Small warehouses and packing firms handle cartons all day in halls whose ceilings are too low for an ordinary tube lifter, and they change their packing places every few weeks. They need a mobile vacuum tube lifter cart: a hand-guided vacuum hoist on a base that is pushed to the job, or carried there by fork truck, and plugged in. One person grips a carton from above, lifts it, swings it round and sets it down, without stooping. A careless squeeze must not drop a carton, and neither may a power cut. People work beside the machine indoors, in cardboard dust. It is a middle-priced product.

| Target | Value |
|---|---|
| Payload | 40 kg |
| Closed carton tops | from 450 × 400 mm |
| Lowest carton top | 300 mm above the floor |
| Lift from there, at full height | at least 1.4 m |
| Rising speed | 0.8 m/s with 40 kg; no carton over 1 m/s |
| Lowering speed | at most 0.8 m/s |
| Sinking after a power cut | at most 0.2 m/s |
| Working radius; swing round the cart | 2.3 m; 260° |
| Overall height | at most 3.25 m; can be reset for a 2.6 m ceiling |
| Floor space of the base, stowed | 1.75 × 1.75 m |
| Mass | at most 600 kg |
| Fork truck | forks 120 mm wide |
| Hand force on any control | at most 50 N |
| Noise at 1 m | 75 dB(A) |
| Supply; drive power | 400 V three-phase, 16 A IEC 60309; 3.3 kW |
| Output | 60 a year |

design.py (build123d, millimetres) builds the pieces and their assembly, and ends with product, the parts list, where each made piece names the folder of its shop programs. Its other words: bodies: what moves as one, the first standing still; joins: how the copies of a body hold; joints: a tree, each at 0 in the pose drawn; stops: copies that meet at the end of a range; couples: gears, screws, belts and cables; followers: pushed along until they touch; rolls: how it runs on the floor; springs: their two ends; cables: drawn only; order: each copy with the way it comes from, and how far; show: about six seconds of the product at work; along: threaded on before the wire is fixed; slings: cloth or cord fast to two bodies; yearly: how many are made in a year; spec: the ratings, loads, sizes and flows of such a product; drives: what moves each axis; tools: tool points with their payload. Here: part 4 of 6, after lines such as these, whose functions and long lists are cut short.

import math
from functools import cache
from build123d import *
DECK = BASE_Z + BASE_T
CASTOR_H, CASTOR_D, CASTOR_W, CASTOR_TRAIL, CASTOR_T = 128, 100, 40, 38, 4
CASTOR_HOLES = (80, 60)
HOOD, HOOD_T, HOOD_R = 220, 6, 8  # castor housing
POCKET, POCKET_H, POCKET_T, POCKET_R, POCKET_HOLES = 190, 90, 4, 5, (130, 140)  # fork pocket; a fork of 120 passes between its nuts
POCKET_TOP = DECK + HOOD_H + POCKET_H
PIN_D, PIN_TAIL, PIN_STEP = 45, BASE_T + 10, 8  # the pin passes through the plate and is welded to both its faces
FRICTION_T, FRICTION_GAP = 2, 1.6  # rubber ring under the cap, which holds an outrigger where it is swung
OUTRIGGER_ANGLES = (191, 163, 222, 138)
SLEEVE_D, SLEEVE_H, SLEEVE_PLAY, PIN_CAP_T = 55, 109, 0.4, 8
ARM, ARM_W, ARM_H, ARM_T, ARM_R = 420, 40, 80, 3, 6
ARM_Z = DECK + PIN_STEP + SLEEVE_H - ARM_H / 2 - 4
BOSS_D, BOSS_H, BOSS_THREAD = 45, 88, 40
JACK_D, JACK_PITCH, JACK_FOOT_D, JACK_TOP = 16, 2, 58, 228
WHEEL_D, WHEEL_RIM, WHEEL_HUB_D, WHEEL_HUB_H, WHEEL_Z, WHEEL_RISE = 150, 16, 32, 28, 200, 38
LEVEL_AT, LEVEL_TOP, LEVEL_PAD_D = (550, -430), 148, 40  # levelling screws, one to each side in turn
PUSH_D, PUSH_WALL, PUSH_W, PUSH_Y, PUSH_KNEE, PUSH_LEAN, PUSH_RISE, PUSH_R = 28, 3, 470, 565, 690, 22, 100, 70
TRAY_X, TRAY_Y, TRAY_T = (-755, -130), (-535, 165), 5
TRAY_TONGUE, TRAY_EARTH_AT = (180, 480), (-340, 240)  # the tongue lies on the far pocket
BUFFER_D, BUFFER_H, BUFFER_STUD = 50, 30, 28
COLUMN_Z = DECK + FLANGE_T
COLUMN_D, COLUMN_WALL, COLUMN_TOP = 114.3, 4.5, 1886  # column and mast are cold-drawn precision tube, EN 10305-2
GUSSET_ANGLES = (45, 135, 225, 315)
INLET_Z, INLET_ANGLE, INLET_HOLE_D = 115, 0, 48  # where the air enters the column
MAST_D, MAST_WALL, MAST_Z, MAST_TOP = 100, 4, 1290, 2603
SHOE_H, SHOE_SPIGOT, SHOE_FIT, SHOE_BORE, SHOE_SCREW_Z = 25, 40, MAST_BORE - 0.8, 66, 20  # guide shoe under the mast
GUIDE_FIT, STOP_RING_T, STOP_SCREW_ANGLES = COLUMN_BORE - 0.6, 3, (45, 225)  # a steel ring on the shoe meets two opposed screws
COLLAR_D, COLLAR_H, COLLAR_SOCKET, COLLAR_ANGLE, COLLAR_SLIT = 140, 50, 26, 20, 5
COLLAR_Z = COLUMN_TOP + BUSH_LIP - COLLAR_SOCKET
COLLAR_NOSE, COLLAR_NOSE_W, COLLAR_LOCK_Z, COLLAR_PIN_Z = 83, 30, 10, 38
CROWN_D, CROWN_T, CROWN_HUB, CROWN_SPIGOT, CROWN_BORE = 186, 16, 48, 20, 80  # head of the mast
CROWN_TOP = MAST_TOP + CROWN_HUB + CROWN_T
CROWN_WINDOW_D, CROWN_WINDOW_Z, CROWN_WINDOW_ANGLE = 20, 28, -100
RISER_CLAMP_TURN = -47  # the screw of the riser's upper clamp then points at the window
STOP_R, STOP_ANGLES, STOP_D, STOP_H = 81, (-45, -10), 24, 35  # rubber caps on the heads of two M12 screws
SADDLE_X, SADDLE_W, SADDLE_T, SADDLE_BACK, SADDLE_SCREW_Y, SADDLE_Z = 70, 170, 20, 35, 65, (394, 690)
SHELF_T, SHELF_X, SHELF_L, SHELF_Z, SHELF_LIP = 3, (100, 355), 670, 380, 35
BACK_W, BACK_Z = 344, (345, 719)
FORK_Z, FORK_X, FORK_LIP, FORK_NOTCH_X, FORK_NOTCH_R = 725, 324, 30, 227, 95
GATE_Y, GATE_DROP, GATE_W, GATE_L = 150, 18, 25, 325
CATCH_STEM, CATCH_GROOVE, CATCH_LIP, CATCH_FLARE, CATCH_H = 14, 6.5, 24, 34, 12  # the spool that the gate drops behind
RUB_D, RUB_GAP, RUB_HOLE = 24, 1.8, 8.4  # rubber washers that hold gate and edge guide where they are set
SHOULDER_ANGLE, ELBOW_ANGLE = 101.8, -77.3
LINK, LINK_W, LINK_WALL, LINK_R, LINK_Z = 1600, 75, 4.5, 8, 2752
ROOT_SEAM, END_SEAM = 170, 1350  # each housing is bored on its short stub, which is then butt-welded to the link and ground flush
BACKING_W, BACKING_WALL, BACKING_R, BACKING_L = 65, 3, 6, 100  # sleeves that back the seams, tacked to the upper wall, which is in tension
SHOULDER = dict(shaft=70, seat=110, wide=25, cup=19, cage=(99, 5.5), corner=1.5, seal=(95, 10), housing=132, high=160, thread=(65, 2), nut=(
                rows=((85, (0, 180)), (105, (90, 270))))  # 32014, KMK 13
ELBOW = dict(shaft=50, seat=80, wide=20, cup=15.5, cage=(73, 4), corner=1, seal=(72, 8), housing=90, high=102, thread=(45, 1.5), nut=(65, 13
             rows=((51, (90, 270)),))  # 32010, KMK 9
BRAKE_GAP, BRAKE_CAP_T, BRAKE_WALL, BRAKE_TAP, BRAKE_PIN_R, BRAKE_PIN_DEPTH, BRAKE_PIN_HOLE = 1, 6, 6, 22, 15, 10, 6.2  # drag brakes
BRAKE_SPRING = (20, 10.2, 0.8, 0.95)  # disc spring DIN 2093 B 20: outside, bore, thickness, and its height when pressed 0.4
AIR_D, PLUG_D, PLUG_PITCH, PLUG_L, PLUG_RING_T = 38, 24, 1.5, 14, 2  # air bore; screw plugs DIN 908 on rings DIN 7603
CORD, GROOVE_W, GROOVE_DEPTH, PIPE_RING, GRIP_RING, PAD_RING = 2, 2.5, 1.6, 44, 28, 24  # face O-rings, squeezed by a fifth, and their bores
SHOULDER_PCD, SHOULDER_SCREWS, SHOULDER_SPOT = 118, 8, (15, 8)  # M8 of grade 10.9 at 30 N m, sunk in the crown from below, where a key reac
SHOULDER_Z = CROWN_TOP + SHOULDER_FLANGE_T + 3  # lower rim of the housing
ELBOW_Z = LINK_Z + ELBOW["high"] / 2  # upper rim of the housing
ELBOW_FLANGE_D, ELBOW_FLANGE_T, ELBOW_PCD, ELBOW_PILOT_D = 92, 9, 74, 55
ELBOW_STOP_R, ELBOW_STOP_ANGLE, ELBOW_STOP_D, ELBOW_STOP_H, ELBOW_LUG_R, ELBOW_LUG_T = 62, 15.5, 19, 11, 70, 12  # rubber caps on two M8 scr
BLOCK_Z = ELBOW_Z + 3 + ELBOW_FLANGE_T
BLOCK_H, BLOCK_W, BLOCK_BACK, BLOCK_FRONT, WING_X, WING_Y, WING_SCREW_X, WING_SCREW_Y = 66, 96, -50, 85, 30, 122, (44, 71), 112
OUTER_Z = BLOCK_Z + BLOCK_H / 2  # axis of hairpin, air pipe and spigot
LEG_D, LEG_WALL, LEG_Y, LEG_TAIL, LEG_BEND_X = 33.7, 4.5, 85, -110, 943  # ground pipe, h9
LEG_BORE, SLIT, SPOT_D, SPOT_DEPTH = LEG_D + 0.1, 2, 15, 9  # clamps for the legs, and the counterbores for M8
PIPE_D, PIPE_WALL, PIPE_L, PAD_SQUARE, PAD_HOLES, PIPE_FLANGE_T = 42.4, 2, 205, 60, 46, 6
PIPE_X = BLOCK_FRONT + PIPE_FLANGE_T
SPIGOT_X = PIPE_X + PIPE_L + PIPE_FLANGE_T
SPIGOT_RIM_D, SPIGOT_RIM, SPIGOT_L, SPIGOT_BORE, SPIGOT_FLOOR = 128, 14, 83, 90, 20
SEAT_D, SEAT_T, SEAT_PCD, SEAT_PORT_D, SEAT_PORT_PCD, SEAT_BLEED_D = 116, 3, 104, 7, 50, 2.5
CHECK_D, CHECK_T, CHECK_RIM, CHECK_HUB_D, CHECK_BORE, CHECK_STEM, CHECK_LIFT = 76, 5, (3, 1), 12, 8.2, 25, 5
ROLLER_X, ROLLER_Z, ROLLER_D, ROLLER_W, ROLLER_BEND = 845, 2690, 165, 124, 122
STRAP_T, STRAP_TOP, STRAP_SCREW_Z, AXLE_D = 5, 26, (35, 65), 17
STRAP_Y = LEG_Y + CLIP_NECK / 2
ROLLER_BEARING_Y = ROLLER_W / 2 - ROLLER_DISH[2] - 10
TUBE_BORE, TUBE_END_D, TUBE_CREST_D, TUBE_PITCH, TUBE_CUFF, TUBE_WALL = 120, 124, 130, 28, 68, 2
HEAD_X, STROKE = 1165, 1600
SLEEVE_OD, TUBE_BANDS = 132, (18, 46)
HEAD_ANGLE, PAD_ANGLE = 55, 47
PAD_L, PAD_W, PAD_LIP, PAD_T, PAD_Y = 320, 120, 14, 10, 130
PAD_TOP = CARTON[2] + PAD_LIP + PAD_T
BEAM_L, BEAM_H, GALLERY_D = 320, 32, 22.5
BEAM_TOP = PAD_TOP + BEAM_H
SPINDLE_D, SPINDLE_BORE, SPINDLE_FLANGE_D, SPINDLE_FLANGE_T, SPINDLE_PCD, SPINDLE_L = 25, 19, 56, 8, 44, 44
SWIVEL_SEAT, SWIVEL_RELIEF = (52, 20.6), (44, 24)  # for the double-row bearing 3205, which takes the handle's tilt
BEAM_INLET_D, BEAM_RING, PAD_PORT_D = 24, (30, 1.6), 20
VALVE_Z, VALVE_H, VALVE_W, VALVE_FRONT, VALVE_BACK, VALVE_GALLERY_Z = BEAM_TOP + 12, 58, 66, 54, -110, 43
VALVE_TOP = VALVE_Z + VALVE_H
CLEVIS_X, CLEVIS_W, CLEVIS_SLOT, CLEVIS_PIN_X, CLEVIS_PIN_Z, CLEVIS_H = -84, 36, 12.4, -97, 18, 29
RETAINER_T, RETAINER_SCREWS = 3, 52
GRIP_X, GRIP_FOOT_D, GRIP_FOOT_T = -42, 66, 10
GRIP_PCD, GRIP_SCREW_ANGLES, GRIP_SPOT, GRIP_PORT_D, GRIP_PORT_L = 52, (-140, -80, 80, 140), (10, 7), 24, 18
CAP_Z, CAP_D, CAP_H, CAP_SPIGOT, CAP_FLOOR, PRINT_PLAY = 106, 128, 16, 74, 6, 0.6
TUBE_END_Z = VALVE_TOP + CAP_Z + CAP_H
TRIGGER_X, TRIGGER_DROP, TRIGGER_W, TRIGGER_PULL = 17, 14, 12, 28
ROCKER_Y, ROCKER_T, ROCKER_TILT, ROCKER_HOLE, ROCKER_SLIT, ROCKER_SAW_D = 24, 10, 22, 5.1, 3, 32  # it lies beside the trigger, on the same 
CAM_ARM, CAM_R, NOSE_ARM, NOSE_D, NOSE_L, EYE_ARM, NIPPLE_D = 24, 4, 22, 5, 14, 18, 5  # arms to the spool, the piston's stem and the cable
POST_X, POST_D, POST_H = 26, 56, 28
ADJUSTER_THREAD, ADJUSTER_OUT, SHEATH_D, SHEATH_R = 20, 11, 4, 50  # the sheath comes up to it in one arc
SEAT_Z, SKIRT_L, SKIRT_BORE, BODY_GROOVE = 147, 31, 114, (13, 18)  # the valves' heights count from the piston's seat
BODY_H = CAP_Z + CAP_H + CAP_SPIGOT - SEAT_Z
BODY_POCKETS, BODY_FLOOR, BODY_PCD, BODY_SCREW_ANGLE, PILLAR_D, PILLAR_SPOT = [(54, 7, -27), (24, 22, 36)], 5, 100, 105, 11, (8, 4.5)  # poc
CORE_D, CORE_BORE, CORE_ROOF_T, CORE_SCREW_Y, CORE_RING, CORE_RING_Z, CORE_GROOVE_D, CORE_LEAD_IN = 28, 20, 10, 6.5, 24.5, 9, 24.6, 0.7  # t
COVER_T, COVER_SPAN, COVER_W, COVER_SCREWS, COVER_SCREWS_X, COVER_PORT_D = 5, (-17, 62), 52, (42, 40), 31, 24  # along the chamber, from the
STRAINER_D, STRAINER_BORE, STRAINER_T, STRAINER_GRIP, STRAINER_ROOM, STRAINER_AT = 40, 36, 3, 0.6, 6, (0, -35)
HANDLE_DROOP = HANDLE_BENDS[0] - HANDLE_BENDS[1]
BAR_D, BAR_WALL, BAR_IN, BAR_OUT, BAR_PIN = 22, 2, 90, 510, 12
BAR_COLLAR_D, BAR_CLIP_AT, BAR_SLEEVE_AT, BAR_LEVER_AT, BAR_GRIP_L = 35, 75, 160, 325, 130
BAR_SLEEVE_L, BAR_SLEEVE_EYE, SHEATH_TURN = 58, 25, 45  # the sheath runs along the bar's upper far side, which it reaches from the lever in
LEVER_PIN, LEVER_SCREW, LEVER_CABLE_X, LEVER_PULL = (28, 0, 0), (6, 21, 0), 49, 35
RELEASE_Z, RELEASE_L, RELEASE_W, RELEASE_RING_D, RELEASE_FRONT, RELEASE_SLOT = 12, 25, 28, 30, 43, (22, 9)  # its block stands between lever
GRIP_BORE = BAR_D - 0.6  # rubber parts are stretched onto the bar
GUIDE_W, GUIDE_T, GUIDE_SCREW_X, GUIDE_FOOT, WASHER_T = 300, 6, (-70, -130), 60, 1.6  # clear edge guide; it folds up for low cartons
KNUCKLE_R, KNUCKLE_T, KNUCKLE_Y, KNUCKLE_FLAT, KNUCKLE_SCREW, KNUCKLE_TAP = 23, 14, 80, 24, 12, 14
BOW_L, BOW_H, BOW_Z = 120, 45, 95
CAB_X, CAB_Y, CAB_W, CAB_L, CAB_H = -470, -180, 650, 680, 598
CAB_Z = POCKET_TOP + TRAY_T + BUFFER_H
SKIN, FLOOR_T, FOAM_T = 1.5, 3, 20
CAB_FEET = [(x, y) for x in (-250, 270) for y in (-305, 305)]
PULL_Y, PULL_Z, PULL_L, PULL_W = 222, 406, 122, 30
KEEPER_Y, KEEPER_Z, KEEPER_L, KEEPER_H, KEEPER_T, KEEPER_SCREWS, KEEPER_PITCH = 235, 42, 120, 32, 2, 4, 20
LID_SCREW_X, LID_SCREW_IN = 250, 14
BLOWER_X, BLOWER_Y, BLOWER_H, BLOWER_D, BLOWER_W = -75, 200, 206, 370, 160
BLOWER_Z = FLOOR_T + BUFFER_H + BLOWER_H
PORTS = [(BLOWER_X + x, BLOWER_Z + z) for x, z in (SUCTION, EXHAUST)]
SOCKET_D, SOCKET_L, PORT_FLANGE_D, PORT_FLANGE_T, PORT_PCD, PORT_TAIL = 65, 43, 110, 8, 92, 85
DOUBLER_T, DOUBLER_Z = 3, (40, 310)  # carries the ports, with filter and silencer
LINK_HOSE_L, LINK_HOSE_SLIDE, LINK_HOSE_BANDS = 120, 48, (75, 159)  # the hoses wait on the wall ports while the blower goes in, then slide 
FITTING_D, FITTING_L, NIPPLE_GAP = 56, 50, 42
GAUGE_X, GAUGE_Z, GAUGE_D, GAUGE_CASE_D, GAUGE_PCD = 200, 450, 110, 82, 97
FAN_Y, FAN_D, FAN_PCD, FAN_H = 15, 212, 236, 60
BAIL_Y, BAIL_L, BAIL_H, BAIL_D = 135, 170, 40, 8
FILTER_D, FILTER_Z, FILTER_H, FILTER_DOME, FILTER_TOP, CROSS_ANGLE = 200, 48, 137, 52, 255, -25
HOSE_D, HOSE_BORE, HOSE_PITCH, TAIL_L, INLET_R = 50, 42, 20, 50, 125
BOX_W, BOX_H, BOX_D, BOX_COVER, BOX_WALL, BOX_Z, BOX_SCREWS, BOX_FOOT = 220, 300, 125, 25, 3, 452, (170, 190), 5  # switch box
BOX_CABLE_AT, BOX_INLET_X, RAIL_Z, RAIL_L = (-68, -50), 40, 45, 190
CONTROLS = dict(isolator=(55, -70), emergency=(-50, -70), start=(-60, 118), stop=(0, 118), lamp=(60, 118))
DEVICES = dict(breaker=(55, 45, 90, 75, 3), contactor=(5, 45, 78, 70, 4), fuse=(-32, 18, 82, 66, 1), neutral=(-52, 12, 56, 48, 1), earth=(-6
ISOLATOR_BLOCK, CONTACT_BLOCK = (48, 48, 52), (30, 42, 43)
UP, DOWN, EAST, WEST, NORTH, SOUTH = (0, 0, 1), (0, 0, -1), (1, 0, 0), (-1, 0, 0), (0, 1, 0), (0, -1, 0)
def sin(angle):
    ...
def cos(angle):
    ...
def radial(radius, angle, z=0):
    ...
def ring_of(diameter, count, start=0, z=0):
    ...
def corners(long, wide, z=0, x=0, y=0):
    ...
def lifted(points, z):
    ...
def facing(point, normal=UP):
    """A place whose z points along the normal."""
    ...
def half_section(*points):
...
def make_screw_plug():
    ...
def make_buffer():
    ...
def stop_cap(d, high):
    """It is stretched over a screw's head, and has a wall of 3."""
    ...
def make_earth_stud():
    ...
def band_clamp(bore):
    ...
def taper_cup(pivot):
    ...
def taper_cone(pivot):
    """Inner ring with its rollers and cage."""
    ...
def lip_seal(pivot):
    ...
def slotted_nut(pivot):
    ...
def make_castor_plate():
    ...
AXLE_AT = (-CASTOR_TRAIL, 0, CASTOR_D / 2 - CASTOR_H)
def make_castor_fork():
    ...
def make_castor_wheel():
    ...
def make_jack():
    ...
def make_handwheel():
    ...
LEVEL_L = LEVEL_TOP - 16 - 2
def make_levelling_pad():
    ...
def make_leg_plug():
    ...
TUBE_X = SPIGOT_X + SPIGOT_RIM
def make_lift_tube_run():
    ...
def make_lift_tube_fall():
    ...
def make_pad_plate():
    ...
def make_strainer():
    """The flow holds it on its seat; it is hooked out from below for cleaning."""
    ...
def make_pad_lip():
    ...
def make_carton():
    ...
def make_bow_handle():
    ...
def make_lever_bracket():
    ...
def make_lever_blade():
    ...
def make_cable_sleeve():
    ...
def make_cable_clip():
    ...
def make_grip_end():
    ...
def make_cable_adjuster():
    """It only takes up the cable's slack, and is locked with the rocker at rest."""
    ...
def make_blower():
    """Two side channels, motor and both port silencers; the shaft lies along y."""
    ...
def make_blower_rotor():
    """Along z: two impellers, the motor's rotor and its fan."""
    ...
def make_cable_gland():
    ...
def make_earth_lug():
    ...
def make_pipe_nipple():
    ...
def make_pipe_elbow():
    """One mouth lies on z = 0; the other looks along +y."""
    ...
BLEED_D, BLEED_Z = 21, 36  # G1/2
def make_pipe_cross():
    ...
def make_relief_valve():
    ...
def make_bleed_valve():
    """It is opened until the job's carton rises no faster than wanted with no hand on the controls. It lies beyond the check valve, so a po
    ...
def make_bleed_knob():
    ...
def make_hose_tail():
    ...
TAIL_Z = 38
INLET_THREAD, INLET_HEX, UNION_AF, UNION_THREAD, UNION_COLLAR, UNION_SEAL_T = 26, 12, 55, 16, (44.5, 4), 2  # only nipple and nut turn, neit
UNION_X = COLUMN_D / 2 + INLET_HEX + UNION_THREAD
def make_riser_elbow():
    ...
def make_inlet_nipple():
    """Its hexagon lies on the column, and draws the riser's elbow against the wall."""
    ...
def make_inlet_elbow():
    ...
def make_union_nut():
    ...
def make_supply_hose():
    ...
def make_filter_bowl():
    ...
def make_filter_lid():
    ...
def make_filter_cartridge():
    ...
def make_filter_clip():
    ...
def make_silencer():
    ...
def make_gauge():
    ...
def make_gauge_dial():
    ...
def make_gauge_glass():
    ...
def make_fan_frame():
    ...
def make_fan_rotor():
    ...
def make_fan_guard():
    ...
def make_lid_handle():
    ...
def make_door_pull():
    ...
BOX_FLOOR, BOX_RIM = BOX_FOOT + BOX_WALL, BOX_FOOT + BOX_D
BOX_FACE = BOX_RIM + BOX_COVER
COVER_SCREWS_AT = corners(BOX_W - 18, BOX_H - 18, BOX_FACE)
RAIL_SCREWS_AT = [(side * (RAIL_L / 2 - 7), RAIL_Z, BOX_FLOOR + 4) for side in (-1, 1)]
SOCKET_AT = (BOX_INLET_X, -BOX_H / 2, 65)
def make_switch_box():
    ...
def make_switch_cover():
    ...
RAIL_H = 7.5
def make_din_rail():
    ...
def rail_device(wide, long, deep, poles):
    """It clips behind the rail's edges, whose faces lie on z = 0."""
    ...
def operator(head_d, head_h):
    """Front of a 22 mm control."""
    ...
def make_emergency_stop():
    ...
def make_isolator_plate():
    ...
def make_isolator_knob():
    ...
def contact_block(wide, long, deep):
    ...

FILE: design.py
def make_mains_inlet():
    with BuildPart() as inlet:  # IEC 60309, 3P + N + E, 16 A
        revolve(half_section((0, -30), (44, -30), (44, -14), (49.8, -14), (49.8, 0), (72, 0), (72, 6), (63, 8), (63, 60), (56.5, 60), (56.5, 22), (0, 22)), Axis.Z)
        boss(5, 34, ring_of(26.5, 5, 90, 22))
    return inlet.part


# ================================================================ where everything stands
def where(frame, point=(0, 0, 0)):
    return [round(v, 3) for v in (frame * Pos(*point)).position]


def way(frame, direction=UP):
    return [round(v, 6) for v in (frame * Pos(*direction)).position - frame.position]


def on(frame, points, normal=UP):
    return [frame * facing(p, normal) for p in points]


def both_ways(frame, z):
    """A place on each side of the frame's middle plane, looking outward."""
    return [frame * Pos(0, 0, z), frame * FLIP * Pos(0, 0, z)]


def pivot_bearings(frame, pivot, rim):
    return both_ways(frame * Pos(0, 0, pivot["high"] / 2), pivot["high"] / 2 - rim - pivot["wide"])


def pivot_seals(frame, pivot, rim):
    return both_ways(frame * Pos(0, 0, pivot["high"] / 2), pivot["high"] / 2 - seal_floor(pivot, rim))


WORLD, FLIP, STAND, SUNK = Location(), Rot(180, 0, 0), Rot(90, 0, 0), Pos(0, 0, -GROOVE_DEPTH / 2)
CASTORS = on(WORLD, lifted(CASTORS_AT, CASTOR_H))
FORKS = [castor * Rot(0, 0, -90) for castor in CASTORS]
OUTRIGGERS = [Pos(*at) * Rot(0, 0, angle) for at, angle in zip(PINS_AT, OUTRIGGER_ANGLES)]
JACKS = [arm * Pos(ARM, 0, 0) for arm in OUTRIGGERS]
INLET = Rot(0, 0, INLET_ANGLE) * Pos(0, 0, INLET_Z)
UNION = INLET * facing((UNION_X, 0, 0), EAST)
COLLAR = Pos(0, 0, COLLAR_Z) * Rot(0, 0, COLLAR_ANGLE)
MAST_PIN = COLLAR * facing((-COLLAR_NOSE, 0, COLLAR_PIN_Z), WEST)
GATE_SCREWS = on(WORLD, [(FORK_X, y, FORK_Z - GATE_DROP) for y in (GATE_Y, -GATE_Y)], EAST)
MAST_STOPS = [facing(radial(COLUMN_D / 2, angle, STOP_SCREW_Z), radial(1, angle)) for angle in STOP_SCREW_ANGLES]
SHOULDER_STOPS = [Rot(0, 0, angle) * Pos(STOP_R, 0, CROWN_TOP) * Rot(0, 0, 90) for angle in STOP_ANGLES]
RISER_ENDS = [INLET * Pos(0, 0, TAIL_Z + TAIL_L / 2), Pos(0, 0, CROWN_TOP - 4 - STUB_L + TAIL_L / 2)]
RISER_CLAMPS = [RISER_ENDS[0], Pos(0, 0, CROWN_TOP + CROWN_WINDOW_AT[2]) * Rot(0, 0, CROWN_WINDOW_ANGLE + RISER_CLAMP_TURN)]

KINGPIN = Pos(0, 0, SHOULDER_Z)
INNER = Rot(0, 0, SHOULDER_ANGLE)
KNEE = INNER * Pos(LINK, 0, ELBOW_Z) * FLIP
OUTER = INNER * Pos(LINK, 0, 0) * Rot(0, 0, ELBOW_ANGLE)
KNEE_PIN = OUTER * Pos(0, 0, ELBOW_Z) * FLIP
BRAKES = [KINGPIN * Pos(0, 0, shaft_end(SHOULDER, SHOULDER_RIM) + BRAKE_GAP), KNEE_PIN * Pos(0, 0, shaft_end(ELBOW, ELBOW_RIM) + BRAKE_GAP)]
BLOCK = OUTER * Pos(0, 0, BLOCK_Z)
DUCT = OUTER * facing((0, 0, OUTER_Z), EAST)  # its z runs along the air pipe

CHECK = DUCT * Pos(0, 0, SPIGOT_X + SPIGOT_L + FRICTION_GAP) * FLIP
ROLLER = OUTER * facing((ROLLER_X, 0, ROLLER_Z), NORTH)
CLAMPS = [OUTER * Plane(origin=(ROLLER_X, side * LEG_Y, OUTER_Z), x_dir=(0, side, 0), z_dir=(side, 0, 0)).location for side in (1, -1)]
STRAPS = [OUTER * facing((ROLLER_X, side * STRAP_Y, OUTER_Z), (0, side, 0)) for side in (1, -1)]

HEAD = Pos(*where(OUTER, (HEAD_X, 0, 0))) * Rot(0, 0, HEAD_ANGLE)
PADS = HEAD * Rot(0, 0, PAD_ANGLE - HEAD_ANGLE)
VALVE = HEAD * Pos(0, 0, VALVE_Z)
GRIP = HEAD * Pos(0, 0, VALVE_TOP)
TRIGGER = GRIP * Pos(TRIGGER_X, 0, TRIGGER_Z)
ROCKER = TRIGGER * Pos(0, ROCKER_Y, 0) * STAND
CONTROL = GRIP * Pos(0, 0, SEAT_Z)
SPOOL, PISTON, COVER = CONTROL * Pos(*SPOOL_AT), CONTROL * Pos(*PISTON_AT), CONTROL * Pos(0, 0, BODY_H) * CHAMBER
SPOOL_CLIP = SPOOL * Pos(0, 0, SPOOL_CLIP_Z) * Rot(0, 0, -90)
CABLE_POST = GRIP * Pos(POST_X, 0, 0)
ADJUSTER = CABLE_POST * ADJUSTER_SEAT
STRAINERS = [GRIP * Pos(*STRAINER_AT, CAP_Z), *[PADS * Pos(0, y, PAD_TOP - PAD_T) for y in (-PAD_Y, PAD_Y)]]
HOVER = VALVE * facing(HOVER_AT, SOUTH)
BEAM = PADS * Pos(0, 0, BEAM_TOP)
GUIDE = PADS * facing((GUIDE_X, 0, 0), EAST)
GUIDE_SCREWS = on(PADS, lifted(GUIDE_SCREWS_AT, PAD_TOP + GUIDE_T))
HINGES = [PADS * facing((KNUCKLE_X, side * KNUCKLE_Y, KNUCKLE_Z), (0, side, 0)) for side in (1, -1)]
KNUCKLES = [PADS * Plane(origin=(KNUCKLE_X, side * y, KNUCKLE_Z), x_dir=x_dir, z_dir=z_dir).location
            for y, x_dir, z_dir in ((FIXED_KNUCKLE_Y, WEST, NORTH), (FOLDING_KNUCKLE_Y, DOWN, SOUTH)) for side in (1, -1)]
KNUCKLE_SCREWS = [at * Pos(0, 0, GUIDE_T) for knuckle in KNUCKLES for at in on(knuckle, KNUCKLE_SCREWS_AT, SOUTH)]
HINGE_HALF = KNUCKLE_T + RUB_GAP / 2
PLUGS = [VALVE * facing(GALLERY_AT, EAST), *both_ways(BEAM * facing((0, 0, -BEAM_H / 2), NORTH), BEAM_L / 2)]
HANDLE = VALVE * Pos(CLEVIS_PIN_X, 0, CLEVIS_PIN_Z)
BAR = HANDLE * Plane(origin=HANDLE_END, x_dir=(sin(HANDLE_DROOP), 0, -cos(HANDLE_DROOP)), z_dir=HANDLE_WAY).location
LEVER, SHEATH_SIDE = BAR * Pos(0, 0, BAR_LEVER_AT), BAR * Rot(0, 0, SHEATH_TURN)
RELEASE = LEVER * Pos(0, 0, RELEASE_Z)
BOLT = RELEASE * facing(BOLT_AT, NORTH)
TUBE_ENDS = [DUCT * Pos(0, 0, TUBE_X) * Rot(0, 0, 90), HEAD * Pos(0, 0, TUBE_END_Z)]

CAB = Pos(CAB_X, CAB_Y, CAB_Z)
PIPE_END, SWITCH_END = (CAB * Rot(0, 0, angle) * Pos(0, -CAB_L / 2, 0) for angle in (0, 180))
SIDES = [CAB * facing((side * INNER_W / 2, 0, 0), (side, 0, 0)) for side in (1, -1)]
LID = CAB * Pos(0, 0, CAB_H + SKIN)
# Earth studs, with the sheet that each stands in: three in the floor, one under it, then tray, lid and doors. Their wires leave along y.
EARTHS = [*[(at, FLOOR_T) for at in on(CAB, lifted(FLOOR_EARTHS_AT, FLOOR_T))], (CAB * Pos(*UNDER_EARTH_AT) * Rot(0, 180, 0), FLOOR_T),
          (Pos(*TRAY_EARTH_AT, POCKET_TOP + TRAY_T) * Rot(0, 0, 180), TRAY_T), (CAB * Pos(*EARTH_AT, CAB_H) * Rot(0, 180, 0), SKIN), *[(side * Pos(*DOOR_EARTH_AT) * FLIP, SKIN) for side in SIDES]]
FAN = CAB * Pos(BLOWER_X, FAN_Y, CAB_H)
BLOWER = CAB * Pos(BLOWER_X, BLOWER_Y, BLOWER_Z)
BUFFERS = on(WORLD, lifted(CAB_FEET_AT, CAB_Z - BUFFER_H)) + on(CAB, lifted(BLOWER_FEET_AT, FLOOR_T))
BUFFER_NUTS = [*on(WORLD, lifted(CAB_FEET_AT, POCKET_TOP), DOWN), *on(CAB, BLOWER_FEET_AT, DOWN), *on(CAB, lifted(CAB_FEET, FLOOR_T) + lifted(BLOWER_FEET_AT, FLOOR_T + BUFFER_H + 6))]
WALL_PORTS = on(PIPE_END, [(x, SKIN + DOUBLER_T, z) for x, z in PORTS], SOUTH)
ELBOWS = [port * Pos(0, 0, SOCKET_L + NIPPLE_GAP) for port in WALL_PORTS]
FILTER, SILENCER = (elbow * Pos(0, FITTING_L, FITTING_L) * Rot(-90, 0, 0) for elbow in ELBOWS)
CROSS = FILTER * Pos(0, 0, FILTER_TOP + FITTING_L) * Rot(0, 0, CROSS_ANGLE)
GAUGE = PIPE_END * facing((GAUGE_X, 0, GAUGE_Z), SOUTH)
BOX = SWITCH_END * facing((0, 0, BOX_Z), SOUTH)
RAIL = BOX * Pos(0, RAIL_Z, BOX_FLOOR + 4 + RAIL_H)
PANEL = {name: BOX * Pos(x, y, BOX_FACE) for name, (x, y) in CONTROLS.items()}
MAINS = BOX * facing(SOCKET_AT, SOUTH)
CLINCH_NUTS = [*[at for wall in (PIPE_END, SWITCH_END) for at in on(wall, [(side * LID_SCREW_X, LID_SCREW_IN, CAB_H - SKIN) for side in (-1, 1)], DOWN)],
               *on(PIPE_END, [(x, SKIN, z) for x, z in GAUGE_SCREWS_AT], NORTH), *on(SWITCH_END, [(x, SKIN, z) for x, z in BOX_SCREWS_AT], NORTH),
               *[at for side in SIDES for at in on(side, lifted(KEEPER_SCREWS_AT, -FLOOR_T), DOWN)]]

if __name__ == "__main__":
    assembly = Compound(children=[
        Pos(0, 0, DECK) * make_base_plate(),  # Base plate-1
        *[at * Pos(0, 0, HOOD_T) * make_castor_housing() for at in CASTORS],  # Castor housing
        *[at * make_fork_pocket() for at in on(WORLD, lifted(CASTORS_AT, POCKET_TOP))],  # Fork pocket
        Pos(0, PUSH_Y, DECK) * make_push_handle(),  # Push handle-1
        *[at * make_castor_plate() for at in CASTORS],  # Castor plate
        *[at * make_castor_fork() for at in FORKS],  # Castor fork
        *[at * facing(AXLE_AT, NORTH) * make_castor_wheel() for at in FORKS],  # Castor wheel
        *[at * button_screw(8, 20) for castor in CASTORS for at in on(castor, corners(*CASTOR_HOLES, HOOD_T))],  # Castor screw
        *[at * nut(8, 13, 6.8, 2.4) for castor in CASTORS for at in on(castor, corners(*CASTOR_HOLES, -CASTOR_T), DOWN)],  # Castor nut
        *[at * cap_screw(16, LEVEL_L) for at in on(WORLD, lifted(LEVELS_AT, LEVEL_TOP - 16))],  # Levelling screw
        *[at * make_levelling_pad() for at in on(WORLD, LEVELS_AT)],  # Levelling pad
        *[at * make_outrigger_pin() for at in on(WORLD, lifted(PINS_AT, DECK))],  # Outrigger pin
        *[at * make_friction_ring() for at in on(WORLD, lifted(PINS_AT, DECK + PIN_TOP))],  # Friction ring
        *[at * make_pin_cap() for at in on(WORLD, lifted(PINS_AT, DECK + PIN_TOP))],  # Pin cap
        *[at * sunk_screw(8, 20) for at in on(WORLD, lifted(PINS_AT, DECK + PIN_TOP + PIN_CAP_T))],  # Pin cap screw
        *[at * Pos(0, 0, DECK + PIN_STEP) * make_outrigger_sleeve() for at in OUTRIGGERS],  # Outrigger sleeve
        *[at * Pos(0, 0, ARM_Z) * make_outrigger_arm() for at in OUTRIGGERS],  # Outrigger arm
        *[at * Pos(0, 0, ARM_Z - BOSS_H / 2) * make_jack_boss() for at in JACKS],  # Jack boss
        *[at * make_jack() for at in JACKS],  # Jack
        *[at * Pos(0, 0, WHEEL_Z) * make_handwheel() for at in JACKS],  # Handwheel
        *[at * facing((WHEEL_HUB_D / 2, 0, WHEEL_Z + 10), EAST) * set_screw(6, 8) for at in JACKS],  # Handwheel screw
        *[at * Pos(0, 0, WHEEL_Z - 8) * nut(JACK_D, 24, 8) for at in JACKS],  # Handwheel nut
        Pos(0, 0, POCKET_TOP + TRAY_T) * make_cabinet_tray(),  # Cabinet tray-1
        *[at * cap_screw(8, 20) for at in on(WORLD, lifted(TRAY_SCREWS_AT, POCKET_TOP + TRAY_T))],  # Tray screw
        *[at * nut(8, 13, 6.8, 2.4) for at in on(WORLD, lifted(TRAY_SCREWS_AT, POCKET_TOP - POCKET_T), DOWN)],  # Tray nut

        Pos(0, 0, COLUMN_Z) * make_column_flange(),  # Column flange-1
        Pos(0, 0, COLUMN_Z) * make_lower_column(),  # Lower column-1
        *[Rot(0, 0, angle) * Pos(COLUMN_D / 2, 0, COLUMN_Z) * STAND * make_gusset() for angle in GUSSET_ANGLES],  # Gusset
        *[at * sleeve(30, 17, 3) for at in on(WORLD, lifted(COLUMN_BOLTS_AT, COLUMN_Z))],  # Column washer
        *[at * make_column_bolt() for at in on(WORLD, lifted(COLUMN_BOLTS_AT, COLUMN_Z + 3))],  # Column bolt
        INLET * make_riser_elbow(),  # Riser elbow-1
        INLET * facing((COLUMN_D / 2, 0, 0), EAST) * make_inlet_nipple(),  # Inlet nipple-1
        UNION * sleeve(UNION_COLLAR[0], AIR_D, UNION_SEAL_T),  # Union seal-1
        UNION * make_union_nut(),  # Union nut-1
        INLET * Pos(INLET_R, 0, 0) * make_inlet_elbow(),  # Inlet elbow-1
        *[at * sleeve(HOSE_D, HOSE_BORE, TAIL_L, -TAIL_L / 2) for at in RISER_ENDS],  # Riser cuff
        *[at * band_clamp(HOSE_D) for at in RISER_CLAMPS],  # Riser clamp
        *[at * sleeve(16, 8.4, WASHER_T) for at in MAST_STOPS],  # Mast stop washer
        *[at * Pos(0, 0, WASHER_T) * button_screw(8, 8) for at in MAST_STOPS],  # Mast stop screw
        Pos(0, 0, COLUMN_TOP) * make_guide_bush(),  # Guide bush-1
        COLLAR * make_collar(),  # Collar-1
        *[at * cap_screw(10, 40) for at in on(COLLAR, LUG_SCREWS_AT, SOUTH)],  # Collar screw
        COLLAR * facing((-COLLAR_NOSE, 0, COLLAR_LOCK_Z), WEST) * cap_screw(8, 30),  # Collar lock screw-1
        MAST_PIN * cap_screw(12, 40),  # Mast pin-1
        Pos(0, 0, MAST_Z) * make_mast(),  # Mast-1
        Pos(0, 0, MAST_Z) * make_mast_stop_ring(),  # Mast stop ring-1
        Pos(0, 0, MAST_Z) * make_mast_shoe(),  # Mast shoe-1
        *[at * sunk_screw(5, 16) for at in both_ways(facing((0, 0, MAST_Z + SHOE_SCREW_Z), NORTH), MAST_D / 2)],  # Shoe screw
        Pos(0, 0, CROWN_TOP) * make_mast_crown(),  # Mast crown-1
        *[at * cap_screw(12, 35) for at in SHOULDER_STOPS],  # Shoulder stop screw
        *[at * Pos(0, 0, -CROWN_T) * FLIP * nut(12, 18, 10.8, 3.6) for at in SHOULDER_STOPS],  # Shoulder stop nut
        *[at * stop_cap(STOP_D, STOP_H) for at in SHOULDER_STOPS],  # Shoulder stop

        *[Pos(0, 0, z) * make_saddle() for z in SADDLE_Z],  # Saddle
        WORLD * make_shelf_back(),  # Shelf back-1
        *[at * button_screw(8, 20) for at in on(WORLD, BACK_SCREWS_AT, EAST)],  # Shelf screw
        Pos(sum(SHELF_X) / 2, 0, SHELF_Z) * make_shelf(),  # Shelf-1
        *[Pos(sum(SHELF_X) / 2, side * (BACK_W - SHELF_T) / 2, SHELF_Z - SHELF_T) * STAND * make_shelf_rib() for side in (-1, 1)],  # Shelf rib
        Pos(0, 0, FORK_Z) * make_tube_fork(),  # Tube fork-1
        *[at * make_friction_washer() for at in (GATE_SCREWS[0], *[hinge * Pos(0, 0, -FRICTION_T / 2) for hinge in HINGES])],  # Friction washer
        GATE_SCREWS[0] * Pos(0, 0, RUB_GAP) * make_gate_bar(),  # Gate bar-1
        GATE_SCREWS[0] * Pos(0, 0, RUB_GAP + SHELF_T) * sleeve(RUB_D, RUB_HOLE, 2),  # Gate washer-1
        GATE_SCREWS[1] * make_gate_catch(),  # Gate catch-1
        *[at * Pos(0, 0, z) * button_screw(8, 25) for at, z in zip(GATE_SCREWS, (RUB_GAP + SHELF_T + 2, CATCH_H))],  # Gate screw
        *[at * FLIP * Pos(0, 0, SHELF_T) * nut(8, 13, 6.8, 2.4) for at in GATE_SCREWS],  # Gate nut

        KINGPIN * make_shoulder_shaft(),  # Shoulder shaft-1
        *[at * cap_screw(8, 20) for at in on(WORLD, lifted(SHOULDER_SCREWS_AT, CROWN_TOP - CROWN_T + SHOULDER_SPOT[1]), DOWN)],  # Shoulder screw
        *[at * taper_cone(SHOULDER) for at in pivot_bearings(KINGPIN, SHOULDER, SHOULDER_RIM)],  # Shoulder bearing cone
        *[at * taper_cup(SHOULDER) for at in pivot_bearings(KINGPIN, SHOULDER, SHOULDER_RIM)],  # Shoulder bearing cup
        *[at * lip_seal(SHOULDER) for at in pivot_seals(KINGPIN, SHOULDER, SHOULDER_RIM)],  # Shoulder seal
        KINGPIN * Pos(0, 0, SHOULDER["high"] - SHOULDER_RIM) * slotted_nut(SHOULDER),  # Shoulder nut-1
        BRAKES[0] * make_shoulder_brake_ring(),  # Shoulder brake ring-1
        BRAKES[0] * make_shoulder_cap(),  # Shoulder cap-1
        INNER * KINGPIN * make_shoulder_housing(),  # Shoulder housing-1
        INNER * Pos(0, 0, LINK_Z) * make_link_root(),  # Link root-1
        INNER * Pos(ROOT_SEAM, 0, LINK_Z) * make_link_tube(),  # Link tube-1
        INNER * Pos(LINK, 0, LINK_Z) * Rot(0, 0, 180) * make_link_end(),  # Link end-1
        *[INNER * Pos(x, 0, LINK_Z + (LINK_W - BACKING_W) / 2 - LINK_WALL) * make_link_sleeve() for x in (ROOT_SEAM, END_SEAM)],  # Link sleeve
        *[at * make_link_rib() for at in both_ways(INNER * Pos(0, 0, LINK_Z), 0)],  # Link rib
        INNER * Pos(0, 0, LINK_Z - LINK_W / 2) * FLIP * STAND * make_striker(),  # Striker-1
        INNER * Pos(LINK, 0, LINK_Z + LINK_W / 2) * Rot(0, 0, 180) * STAND * make_elbow_lug(),  # Elbow lug-1
        KNEE * make_elbow_housing(),  # Elbow housing-1
        *[at * taper_cup(ELBOW) for at in pivot_bearings(KNEE, ELBOW, ELBOW_RIM)],  # Elbow bearing cup
        *[at * taper_cone(ELBOW) for at in pivot_bearings(KNEE, ELBOW, ELBOW_RIM)],  # Elbow bearing cone
        *[at * lip_seal(ELBOW) for at in pivot_seals(KNEE, ELBOW, ELBOW_RIM)],  # Elbow seal
        KNEE_PIN * make_elbow_shaft(),  # Elbow shaft-1
        KNEE_PIN * Pos(0, 0, ELBOW["high"] - ELBOW_RIM) * slotted_nut(ELBOW),  # Elbow nut-1
        BRAKES[1] * make_elbow_brake_ring(),  # Elbow brake ring-1
        BRAKES[1] * make_elbow_cap(),  # Elbow cap-1
        *[at * dowel(6, 16) for brake in BRAKES for at in on(brake, lifted(BRAKE_PINS_AT, -BRAKE_GAP - BRAKE_PIN_DEPTH))],  # Brake pin
        *[at * Pos(0, 0, BRAKE_CAP_T) * make_brake_spring() for at in BRAKES],  # Brake spring
        *[at * Pos(0, 0, BRAKE_CAP_T + BRAKE_SPRING[3]) * button_screw(10, 25) for at in BRAKES],  # Brake screw

        BLOCK * make_elbow_block(),  # Elbow block-1
        BLOCK * Pos(0, 0, PILOT_RING[1] / 2) * o_ring(ELBOW_PILOT_D),  # Elbow O-ring-1
        *[at * cap_screw(8, 65) for at in on(BLOCK, lifted(BLOCK_SCREWS_AT, BLOCK_H - SPOT_DEPTH))],  # Elbow screw
        *[at * cap_screw(8, 50) for at in on(BLOCK, lifted(WING_SCREWS_AT, BLOCK_H - SPOT_DEPTH))],  # Wing screw
        *[at * cap_screw(8, 12) for at in on(BLOCK, ELBOW_STOPS_AT, DOWN)],  # Elbow stop screw
        *[at * stop_cap(ELBOW_STOP_D, ELBOW_STOP_H) for at in on(BLOCK, ELBOW_STOPS_AT, DOWN)],  # Elbow stop
        OUTER * Pos(0, 0, OUTER_Z) * make_hairpin(),  # Hairpin-1
        *[at * make_leg_plug() for at in on(OUTER, [(LEG_TAIL, side * LEG_Y, OUTER_Z) for side in (-1, 1)], WEST)],  # Leg plug
        DUCT * Pos(0, 0, PIPE_X) * make_air_pipe(),  # Air pipe-1
        *[at * make_pipe_flange() for at in both_ways(DUCT * Pos(0, 0, PIPE_X + PIPE_L / 2), PIPE_L / 2)],  # Pipe flange
        *[at * o_ring(PIPE_RING) for at in both_ways(DUCT * Pos(0, 0, PIPE_X + PIPE_L / 2), PIPE_L / 2 + PIPE_FLANGE_T + GROOVE_DEPTH / 2)],  # Pipe O-ring
        *[at * cap_screw(6, 16) for at in on(DUCT, corners(PAD_HOLES, PAD_HOLES, PIPE_X)) + on(DUCT, corners(PAD_HOLES, PAD_HOLES, PIPE_X + PIPE_L), DOWN)],  # Pipe screw
        DUCT * Pos(0, 0, SPIGOT_X) * make_tube_spigot(),  # Tube spigot-1
        CHECK * FLIP * Pos(0, 0, SEAT_T) * make_check_seat(),  # Check seat-1
        CHECK * FLIP * make_check_facing(),  # Check facing-1
        *[at * cap_screw(4, 12) for at in on(CHECK, ring_of(SEAT_PCD, 4, 0, -SEAT_T), DOWN)],  # Seat screw
        CHECK * Pos(0, 0, FRICTION_T) * make_check_disc(),  # Check disc-1
        CHECK * Pos(0, 0, FRICTION_T + CHECK_T) * make_check_spring(),  # Check spring-1
        CHECK * Pos(0, 0, CHECK_STEM - WASHER_T) * sleeve(16, 8.4, WASHER_T),  # Check washer-1
        CHECK * shoulder_screw(CHECK_STEM),  # Check stem-1
        CHECK * FLIP * Pos(0, 0, SEAT_T) * nut(6, 10, 5.2, 1.8),  # Check nut-1
        *[at * make_roller_clamp() for at in CLAMPS],  # Roller clamp
        *[at * cap_screw(6, 20) for clamp in CLAMPS for at in on(clamp, CLIP_SCREWS_AT, EAST)],  # Clamp screw
        *[at * make_roller_strap() for at in STRAPS],  # Roller strap
        *[strap * Pos(0, -z, STRAP_T) * cap_screw(8, 20) for strap in STRAPS for z in STRAP_SCREW_Z],  # Strap screw
        *[strap * Pos(0, -STRAP_DROP, STRAP_T) * button_screw(8, 20) for strap in STRAPS],  # Axle screw
        ROLLER * make_roller_axle(),  # Roller axle-1
        *[at * make_roller_spacer() for at in both_ways(ROLLER, ROLLER_BEARING_Y + 10)],  # Roller spacer
        *[at * sleeve(22.8, AXLE_D, 10, edge=0.3) for at in both_ways(ROLLER, ROLLER_BEARING_Y)],  # Roller bearing inner ring
        *[at * sleeve(35, 23, 10, edge=0.3) for at in both_ways(ROLLER, ROLLER_BEARING_Y)],  # Roller bearing outer ring
        ROLLER * make_roller(),  # Roller-1
        OUTER * make_lift_tube_run(),  # Lift tube run-1
        OUTER * make_lift_tube_fall(),  # Lift tube fall-1
        *[at * sleeve(SLEEVE_OD, TUBE_END_D, TUBE_CUFF) for at in TUBE_ENDS],  # Tube sleeve
        *[at * Pos(0, 0, z) * band_clamp(SLEEVE_OD) for at in TUBE_ENDS for z in TUBE_BANDS],  # Tube clamp

        GRIP * make_head_grip(),  # Head grip-1
        GRIP * CHAMBER * make_grip_core(),  # Grip core-1
        CONTROL * Pos(GRIP_X, 0, CORE_RING_Z) * o_ring(CORE_RING),  # Core O-ring-1
        *[at * cap_screw(6, 16) for at in on(COVER, lifted(CORE_SCREWS_AT, COVER_T))],  # Core screw
        GRIP * Pos(GRIP_X, 0, 0) * SUNK * o_ring(GRIP_RING),  # Grip O-ring-1

        *[at * cap_screw(5, 60) for at in on(VALVE, lifted(GRIP_SCREWS_AT, GRIP_SPOT[1]), DOWN)],  # Grip screw
        TRIGGER * make_trigger(),  # Trigger-1
        TRIGGER * facing((0, CHEEKS[-1][1], 0), NORTH) * cap_screw(5, 55),  # Trigger bolt-1
        TRIGGER * facing((0, CHEEKS[0][0], 0), SOUTH) * nut(5, 8, 4.7, 1.5),  # Trigger nut-1
        ROCKER * make_rocker(),  # Rocker-1
        ROCKER * Pos(*NOSE_AT, 1 - ROCKER_T / 2) * dowel(NOSE_D, NOSE_L),  # Rocker pin-1
        CONTROL * make_valve_body(),  # Valve body-1
        *[at * cap_screw(4, 45) for at in on(GRIP, lifted(BODY_SCREWS_AT, CAP_Z + PILLAR_SPOT[1]), DOWN)],  # Body screw
        SPOOL * make_spool(),  # Spool-1
        SPOOL_CLIP * make_e_clip(),  # Spool clip-1
        SPOOL * Pos(0, 0, SPOOL_SPRING_Z) * make_spool_spring(),  # Spool spring-1
        PISTON * make_load_piston(),  # Load piston-1
        PISTON * make_piston_stem(),  # Piston stem-1
        PISTON * make_piston_spring(),  # Piston spring-1
        PISTON * Pos(0, 0, PISTON_SPRING_L) * sleeve(9, 4.3, 0.8),  # Stem washer-1
        PISTON * Pos(0, 0, PISTON_SPRING_L + 0.8) * nut(4, 7, 3.2, 1.8),  # Stem nut-1
        PISTON * Pos(0, 0, CLOSING_SPRING_Z) * make_closing_spring(),  # Closing spring-1
        COVER * make_valve_cover(),  # Valve cover-1
        *[at * cap_screw(4, 12) for at in on(COVER, lifted(VALVE_COVER_SCREWS_AT, COVER_T))],  # Valve cover screw
        *[at * make_strainer() for at in STRAINERS],  # Strainer
        VALVE * make_valve_block(),  # Valve block-1
        *[at * sleeve(29, PLUG_D + 0.3, PLUG_RING_T) for at in PLUGS],  # Plug ring
        *[at * Pos(0, 0, PLUG_RING_T) * make_screw_plug() for at in PLUGS],  # Gallery plug
        CABLE_POST * make_cable_post(),  # Cable post-1
        *[at * cap_screw(4, 35) for at in on(VALVE, lifted(POST_SCREWS_AT, VALVE_H + POST_H))],  # Post screw
        ADJUSTER * Pos(0, 0, ADJUSTER_OUT) * make_cable_adjuster(),  # Cable adjuster-1
        ADJUSTER * nut(10, 16, 5),  # Adjuster nut-1
        HOVER * make_hover_screw(),  # Hover screw-1
        HOVER * make_hover_spring(),  # Hover spring-1
        VALVE * sleeve(SWIVEL_SEAT[0], 36.2, SWIVEL_SEAT[1], edge=0.4),  # Swivel bearing outer ring-1
        VALVE * sleeve(36, SPINDLE_D, SWIVEL_SEAT[1], edge=0.4),  # Swivel bearing inner ring-1
        VALVE * make_bearing_retainer(),  # Bearing retainer-1
        *[at * cap_screw(4, 10) for at in on(VALVE, corners(RETAINER_SCREWS, RETAINER_SCREWS, -RETAINER_T), DOWN)],  # Retainer screw
        BEAM * make_swivel_spindle(),  # Swivel spindle-1
        VALVE * Pos(0, 0, SWIVEL_SEAT[1] + 0.05) * make_circlip(),  # Swivel circlip-1
        BEAM * Pos(0, 0, SPINDLE_RING_Z) * o_ring(21.5),  # Swivel O-ring-1
        BEAM * SUNK * o_ring(BEAM_INLET_D),  # Beam O-ring-1
        *[at * cap_screw(5, 40) for at in on(BEAM, ring_of(SPINDLE_PCD, 4, 45, -BEAM_H), DOWN)],  # Spindle screw
        BEAM * make_pad_beam(),  # Pad beam-1
        *[at * SUNK * o_ring(PAD_RING) for at in on(BEAM, PAD_PORTS_AT, DOWN)],  # Pad O-ring
        *[PADS * Pos(0, y, PAD_TOP) * make_pad_plate() for y in (-PAD_Y, PAD_Y)],  # Pad plate
        *[PADS * Pos(0, y, PAD_TOP - PAD_T) * make_pad_lip() for y in (-PAD_Y, PAD_Y)],  # Pad lip
        *[at * cap_screw(6, 40) for at in on(BEAM, PAD_SCREWS_AT)],  # Pad screw
        PADS * Pos(0, 0, PAD_TOP + GUIDE_T) * make_guide_top(),  # Guide top-1
        *[at * sleeve(18, 6.4, WASHER_T) for at in GUIDE_SCREWS + KNUCKLE_SCREWS],  # Guide washer
        *[at * Pos(0, 0, WASHER_T) * button_screw(6, 16) for at in GUIDE_SCREWS],  # Guide screw
        *[at * make_guide_knuckle() for at in KNUCKLES],  # Guide knuckle
        *[at * Pos(0, 0, WASHER_T) * button_screw(6, 20) for at in KNUCKLE_SCREWS],  # Knuckle screw
        *[at * sleeve(16, 8.4, WASHER_T) for hinge in HINGES for at in both_ways(hinge, HINGE_HALF)],  # Hinge washer
        *[at * Pos(0, 0, HINGE_HALF + WASHER_T) * button_screw(8, 45) for at in HINGES],  # Hinge bolt
        *[at * FLIP * Pos(0, 0, HINGE_HALF + WASHER_T) * nut(8, 13, 6.8, 2.4) for at in HINGES],  # Hinge nut
        GUIDE * make_guide_side(),  # Guide side-1
        GUIDE * facing((0, BOW_Z, -GUIDE_T), DOWN) * make_bow_handle(),  # Bow handle-1
        *[GUIDE * Pos(side * BOW_L / 2, BOW_Z, 0) * sunk_screw(5, 16) for side in (-1, 1)],  # Bow screw
        PADS * make_carton(),  # Carton-1
        HANDLE * STAND * make_handle_tongue(),  # Handle tongue-1
        HANDLE * make_handle_tube(),  # Handle tube-1
        HANDLE * facing((0, -CLEVIS_W / 2, 0), SOUTH) * cap_screw(8, 50),  # Handle bolt-1
        HANDLE * facing((0, CLEVIS_W / 2, 0), NORTH) * nut(8, 13, 6.8, 2.4),  # Handle nut-1
        BAR * make_handle_bar(),  # Handle bar-1
        BAR * make_handle_collar(),  # Handle collar-1
        BAR * facing((0, BAR_COLLAR_D / 2, -BAR_PIN), NORTH) * cap_screw(5, 45),  # Bar screw-1
        BAR * facing((0, -BAR_COLLAR_D / 2, -BAR_PIN), SOUTH) * nut(5, 8, 4.7, 1.5),  # Bar nut-1
        SHEATH_SIDE * Pos(0, 0, BAR_SLEEVE_AT) * make_cable_sleeve(),  # Cable sleeve-1
        SHEATH_SIDE * Pos(0, 0, BAR_CLIP_AT) * make_cable_clip(),  # Cable clip-1
        LEVER * make_lever_bracket(),  # Lever bracket-1
        LEVER * facing(LEVER_SCREW, EAST) * cap_screw(4, 12),  # Lever screw-1
        LEVER * make_lever_blade(),  # Lever blade-1
        RELEASE * make_catch_block(),  # Catch block-1
        RELEASE * facing(RELEASE_SCREW_AT, NORTH) * cap_screw(4, 16),  # Catch screw-1
        BOLT * make_catch_bolt(),  # Catch bolt-1
        BOLT * Pos(0, 0, BOLT_BUTTON) * make_catch_spring(),  # Catch spring-1
        BOLT * Pos(0, 0, RELEASE_W / 2) * make_e_clip(),  # Catch clip-1
        BAR * Pos(0, 0, BAR_OUT - 8 - BAR_GRIP_L) * sleeve(30, GRIP_BORE, BAR_GRIP_L),  # Bar grip-1
        BAR * Pos(0, 0, BAR_OUT - 16 - BAR_GRIP_L) * sleeve(32, GRIP_BORE, 8),  # Grip ring-1
        BAR * Pos(0, 0, BAR_OUT) * make_grip_end(),  # Grip end-1

        *[at * make_buffer() for at in BUFFERS],  # Buffer
        *[at * nut(10, 16, 8.4, 3) for at in BUFFER_NUTS],  # Buffer nut
        CAB * make_cabinet_floor(),  # Cabinet floor-1
        PIPE_END * make_pipe_wall(),  # Pipe wall-1
        PIPE_END * facing((0, SKIN, 0), SOUTH) * make_port_doubler(),  # Port doubler-1
        SWITCH_END * make_switch_wall(),  # Switch wall-1
        *[at * make_side_frame() for at in SIDES],  # Side frame
        *[at * make_clinch_nut() for at in CLINCH_NUTS],  # Clinch nut
        PIPE_END * facing((0, SKIN, 0), SOUTH) * make_pipe_wall_lining(),  # Pipe wall lining-1
        SWITCH_END * facing((0, SKIN, 0), SOUTH) * make_switch_wall_lining(),  # Switch wall lining-1
        *[at * make_door() for at in SIDES],  # Door
        *[at * make_door_lining() for at in SIDES],  # Door lining
        *[at * Pos(y, PULL_Z, SKIN) * make_door_pull() for at in SIDES for y in (-PULL_Y, PULL_Y)],  # Door pull
        *[at * Pos(y, KEEPER_Z, SKIN) * make_door_keeper() for at in SIDES for y in (-KEEPER_Y, KEEPER_Y)],  # Door keeper
        *[at * button_screw(5, 10) for side in SIDES for at in on(side, lifted(KEEPER_SCREWS_AT, SKIN + KEEPER_T))],  # Keeper screw
        LID * make_lid(),  # Lid-1
        LID * Pos(0, 0, -SKIN) * make_lid_lining(),  # Lid lining-1
        *[at * button_screw(5, 8) for at in on(LID, LID_SCREWS_AT)],  # Lid screw
        *[LID * Pos(BLOWER_X, FAN_Y + y, 0) * make_lid_handle() for y in (-BAIL_Y, BAIL_Y)],  # Lid handle
        *[at * button_screw(5, 10) for at in on(LID, lifted(BAIL_SCREWS_AT, -SKIN), DOWN)],  # Lid handle screw
        FAN * make_fan_frame(),  # Fan frame-1
        FAN * make_fan_rotor(),  # Fan rotor-1
        FAN * Pos(0, 0, SKIN) * make_fan_guard(),  # Fan guard-1
        *[at * button_screw(5, 12) for at in on(LID, lifted(FAN_SCREWS_AT, 3))],  # Fan screw
        BLOWER * make_blower(),  # Blower-1
        BLOWER * facing((0, 0, 0), NORTH) * make_blower_rotor(),  # Blower rotor-1
        *[at * make_wall_port() for at in WALL_PORTS],  # Wall port
        *[at * button_screw(6, 12) for port in WALL_PORTS for at in on(port, ring_of(PORT_PCD, 4, 45, SKIN + DOUBLER_T))],  # Port screw
        *[at * Pos(0, 0, -PORT_FLANGE_T - LINK_HOSE_SLIDE - LINK_HOSE_L) * sleeve(58, 48, LINK_HOSE_L) for at in WALL_PORTS],  # Blower hose
        *[at * Pos(0, 0, -z) * Rot(0, 0, 90) * band_clamp(58) for at in WALL_PORTS for z in LINK_HOSE_BANDS],  # Blower hose clamp
        *[at * Pos(0, 0, -NIPPLE_GAP / 2) * make_pipe_nipple() for at in ELBOWS],  # Pipe nipple
        *[at * make_pipe_elbow() for at in ELBOWS],  # Pipe elbow
        SILENCER * make_silencer(),  # Silencer-1
        FILTER * make_filter_bowl(),  # Filter bowl-1
        FILTER * Pos(0, 0, FILTER_Z + 1.5) * make_filter_cartridge(),  # Filter cartridge-1
        FILTER * Pos(0, 0, FILTER_Z + FILTER_H) * sleeve(FILTER_D + 6, FILTER_D - 3, 3),  # Filter seal-1
        FILTER * make_filter_lid(),  # Filter lid-1
        *[FILTER * Rot(0, 0, angle) * Pos(FILTER_D / 2, 0, FILTER_Z + FILTER_H) * make_filter_clip() for angle in (-60, 60, 180)],  # Filter clip
        CROSS * make_pipe_cross(),  # Pipe cross-1
        CROSS * facing((0, -FITTING_L, 0), SOUTH) * make_relief_valve(),  # Relief valve-1
        CROSS * Pos(0, 0, BLEED_Z) * make_bleed_valve(),  # Bleed valve-1
        CROSS * Pos(0, 0, BLEED_Z + 10) * make_bleed_knob(),  # Bleed knob-1
        CROSS * facing((FITTING_L, 0, 0), EAST) * make_hose_tail(),  # Hose tail-1
        WORLD * make_supply_hose(),  # Supply hose-1
        *[at * band_clamp(HOSE_D) for at in (CROSS * facing((FITTING_L + 12 + TAIL_L / 2, 0, 0), EAST) * Rot(0, 0, 90), INLET * Pos(INLET_R, 0, TAIL_Z + TAIL_L / 2))],  # Supply hose clamp
        GAUGE * make_gauge(),  # Gauge-1
        GAUGE * Pos(0, 0, 2) * make_gauge_dial(),  # Gauge dial-1
        GAUGE * Pos(0, 0, 11) * make_gauge_glass(),  # Gauge glass-1
        *[at * button_screw(5, 8) for at in on(GAUGE, ring_of(GAUGE_PCD, 3, 90, 3))],  # Gauge screw
        *[at * Pos(0, 0, -sheet) * make_earth_stud() for at, sheet in EARTHS],  # Earth stud
        *[at * make_earth_lug() for at, _ in EARTHS],  # Earth lug
        *[at * Pos(0, 0, 1) * nut(6, 10, 5.2, 1.8) for at, _ in EARTHS],  # Earth nut

        BOX * make_switch_box(),  # Switch box-1
        *[at * cap_screw(5, 12) for at in on(BOX, corners(*BOX_SCREWS, BOX_FLOOR))],  # Box screw
        BOX * Pos(*BOX_CABLE_AT, BOX_FOOT) * FLIP * make_cable_gland(),  # Cable gland-1
        BOX * Pos(*BOX_CABLE_AT, BOX_FLOOR) * nut(32, 36, 4),  # Gland nut-1
        BOX * make_switch_cover(),  # Switch cover-1
        *[at * cap_screw(5, 35) for at in on(BOX, COVER_SCREWS_AT)],  # Cover screw
        RAIL * Pos(0, 0, -RAIL_H) * make_din_rail(),  # DIN rail-1
        *[at * button_screw(5, 10) for at in on(BOX, lifted(RAIL_SCREWS_AT, BOX_FLOOR + 5))],  # Rail screw
        RAIL * Pos(DEVICES["breaker"][0], 0, 0) * rail_device(*DEVICES["breaker"][1:]),  # Motor breaker-1
        RAIL * Pos(DEVICES["contactor"][0], 0, 0) * rail_device(*DEVICES["contactor"][1:]),  # Contactor-1
        RAIL * Pos(DEVICES["fuse"][0], 0, 0) * rail_device(*DEVICES["fuse"][1:]),  # Control fuse-1
        RAIL * Pos(DEVICES["neutral"][0], 0, 0) * rail_device(*DEVICES["neutral"][1:]),  # Neutral terminal-1
        RAIL * Pos(DEVICES["earth"][0], 0, 0) * rail_device(*DEVICES["earth"][1:]),  # Earth terminal-1
        MAINS * make_mains_inlet(),  # Mains inlet-1
        MAINS * Pos(0, 0, -BOX_WALL - 6) * nut(49.8, 60, 6),  # Inlet nut-1
        PANEL["isolator"] * make_isolator_plate(),  # Isolator plate-1
        PANEL["isolator"] * make_isolator_knob(),  # Isolator knob-1
        PANEL["isolator"] * Pos(0, 0, -BOX_WALL) * contact_block(*ISOLATOR_BLOCK),  # Isolator-1
        PANEL["emergency"] * make_emergency_stop(),  # Emergency stop button-1
        PANEL["emergency"] * Pos(0, 0, -BOX_WALL) * contact_block(*CONTACT_BLOCK),  # Emergency stop contact-1
        PANEL["start"] * operator(22, 13),  # Start button-1
        PANEL["start"] * Pos(0, 0, -BOX_WALL) * contact_block(*CONTACT_BLOCK),  # Start contact-1
        PANEL["stop"] * operator(22, 17),  # Stop button-1
        PANEL["stop"] * Pos(0, 0, -BOX_WALL) * contact_block(*CONTACT_BLOCK),  # Stop contact-1
        PANEL["lamp"] * operator(26, 16),  # Lamp lens-1
        PANEL["lamp"] * Pos(0, 0, -BOX_WALL) * contact_block(*CONTACT_BLOCK),  # Lamp holder-1
    ])


# ================================================================ parts list: name, count, what it is
STEEL, STRONG, SHEET, ALU, STAINLESS, ACETAL = "mild steel S235", "structural steel S355", "steel DC01", "aluminium 6061-T6", "stainless steel 304", "acetal (POM)"
YELLOW, BLACK, RED, BLUE, GREY, ZINC, BRIGHT = "#eeb409 paint", "#1b1b1d paint", "#d9331d paint", "#1d2b4a paint", "#8d959b paint", "zinc steel", "aluminium"
FREE_STAINLESS, DARK, RUBBER = "stainless steel 303", "black plastic", "black rubber"
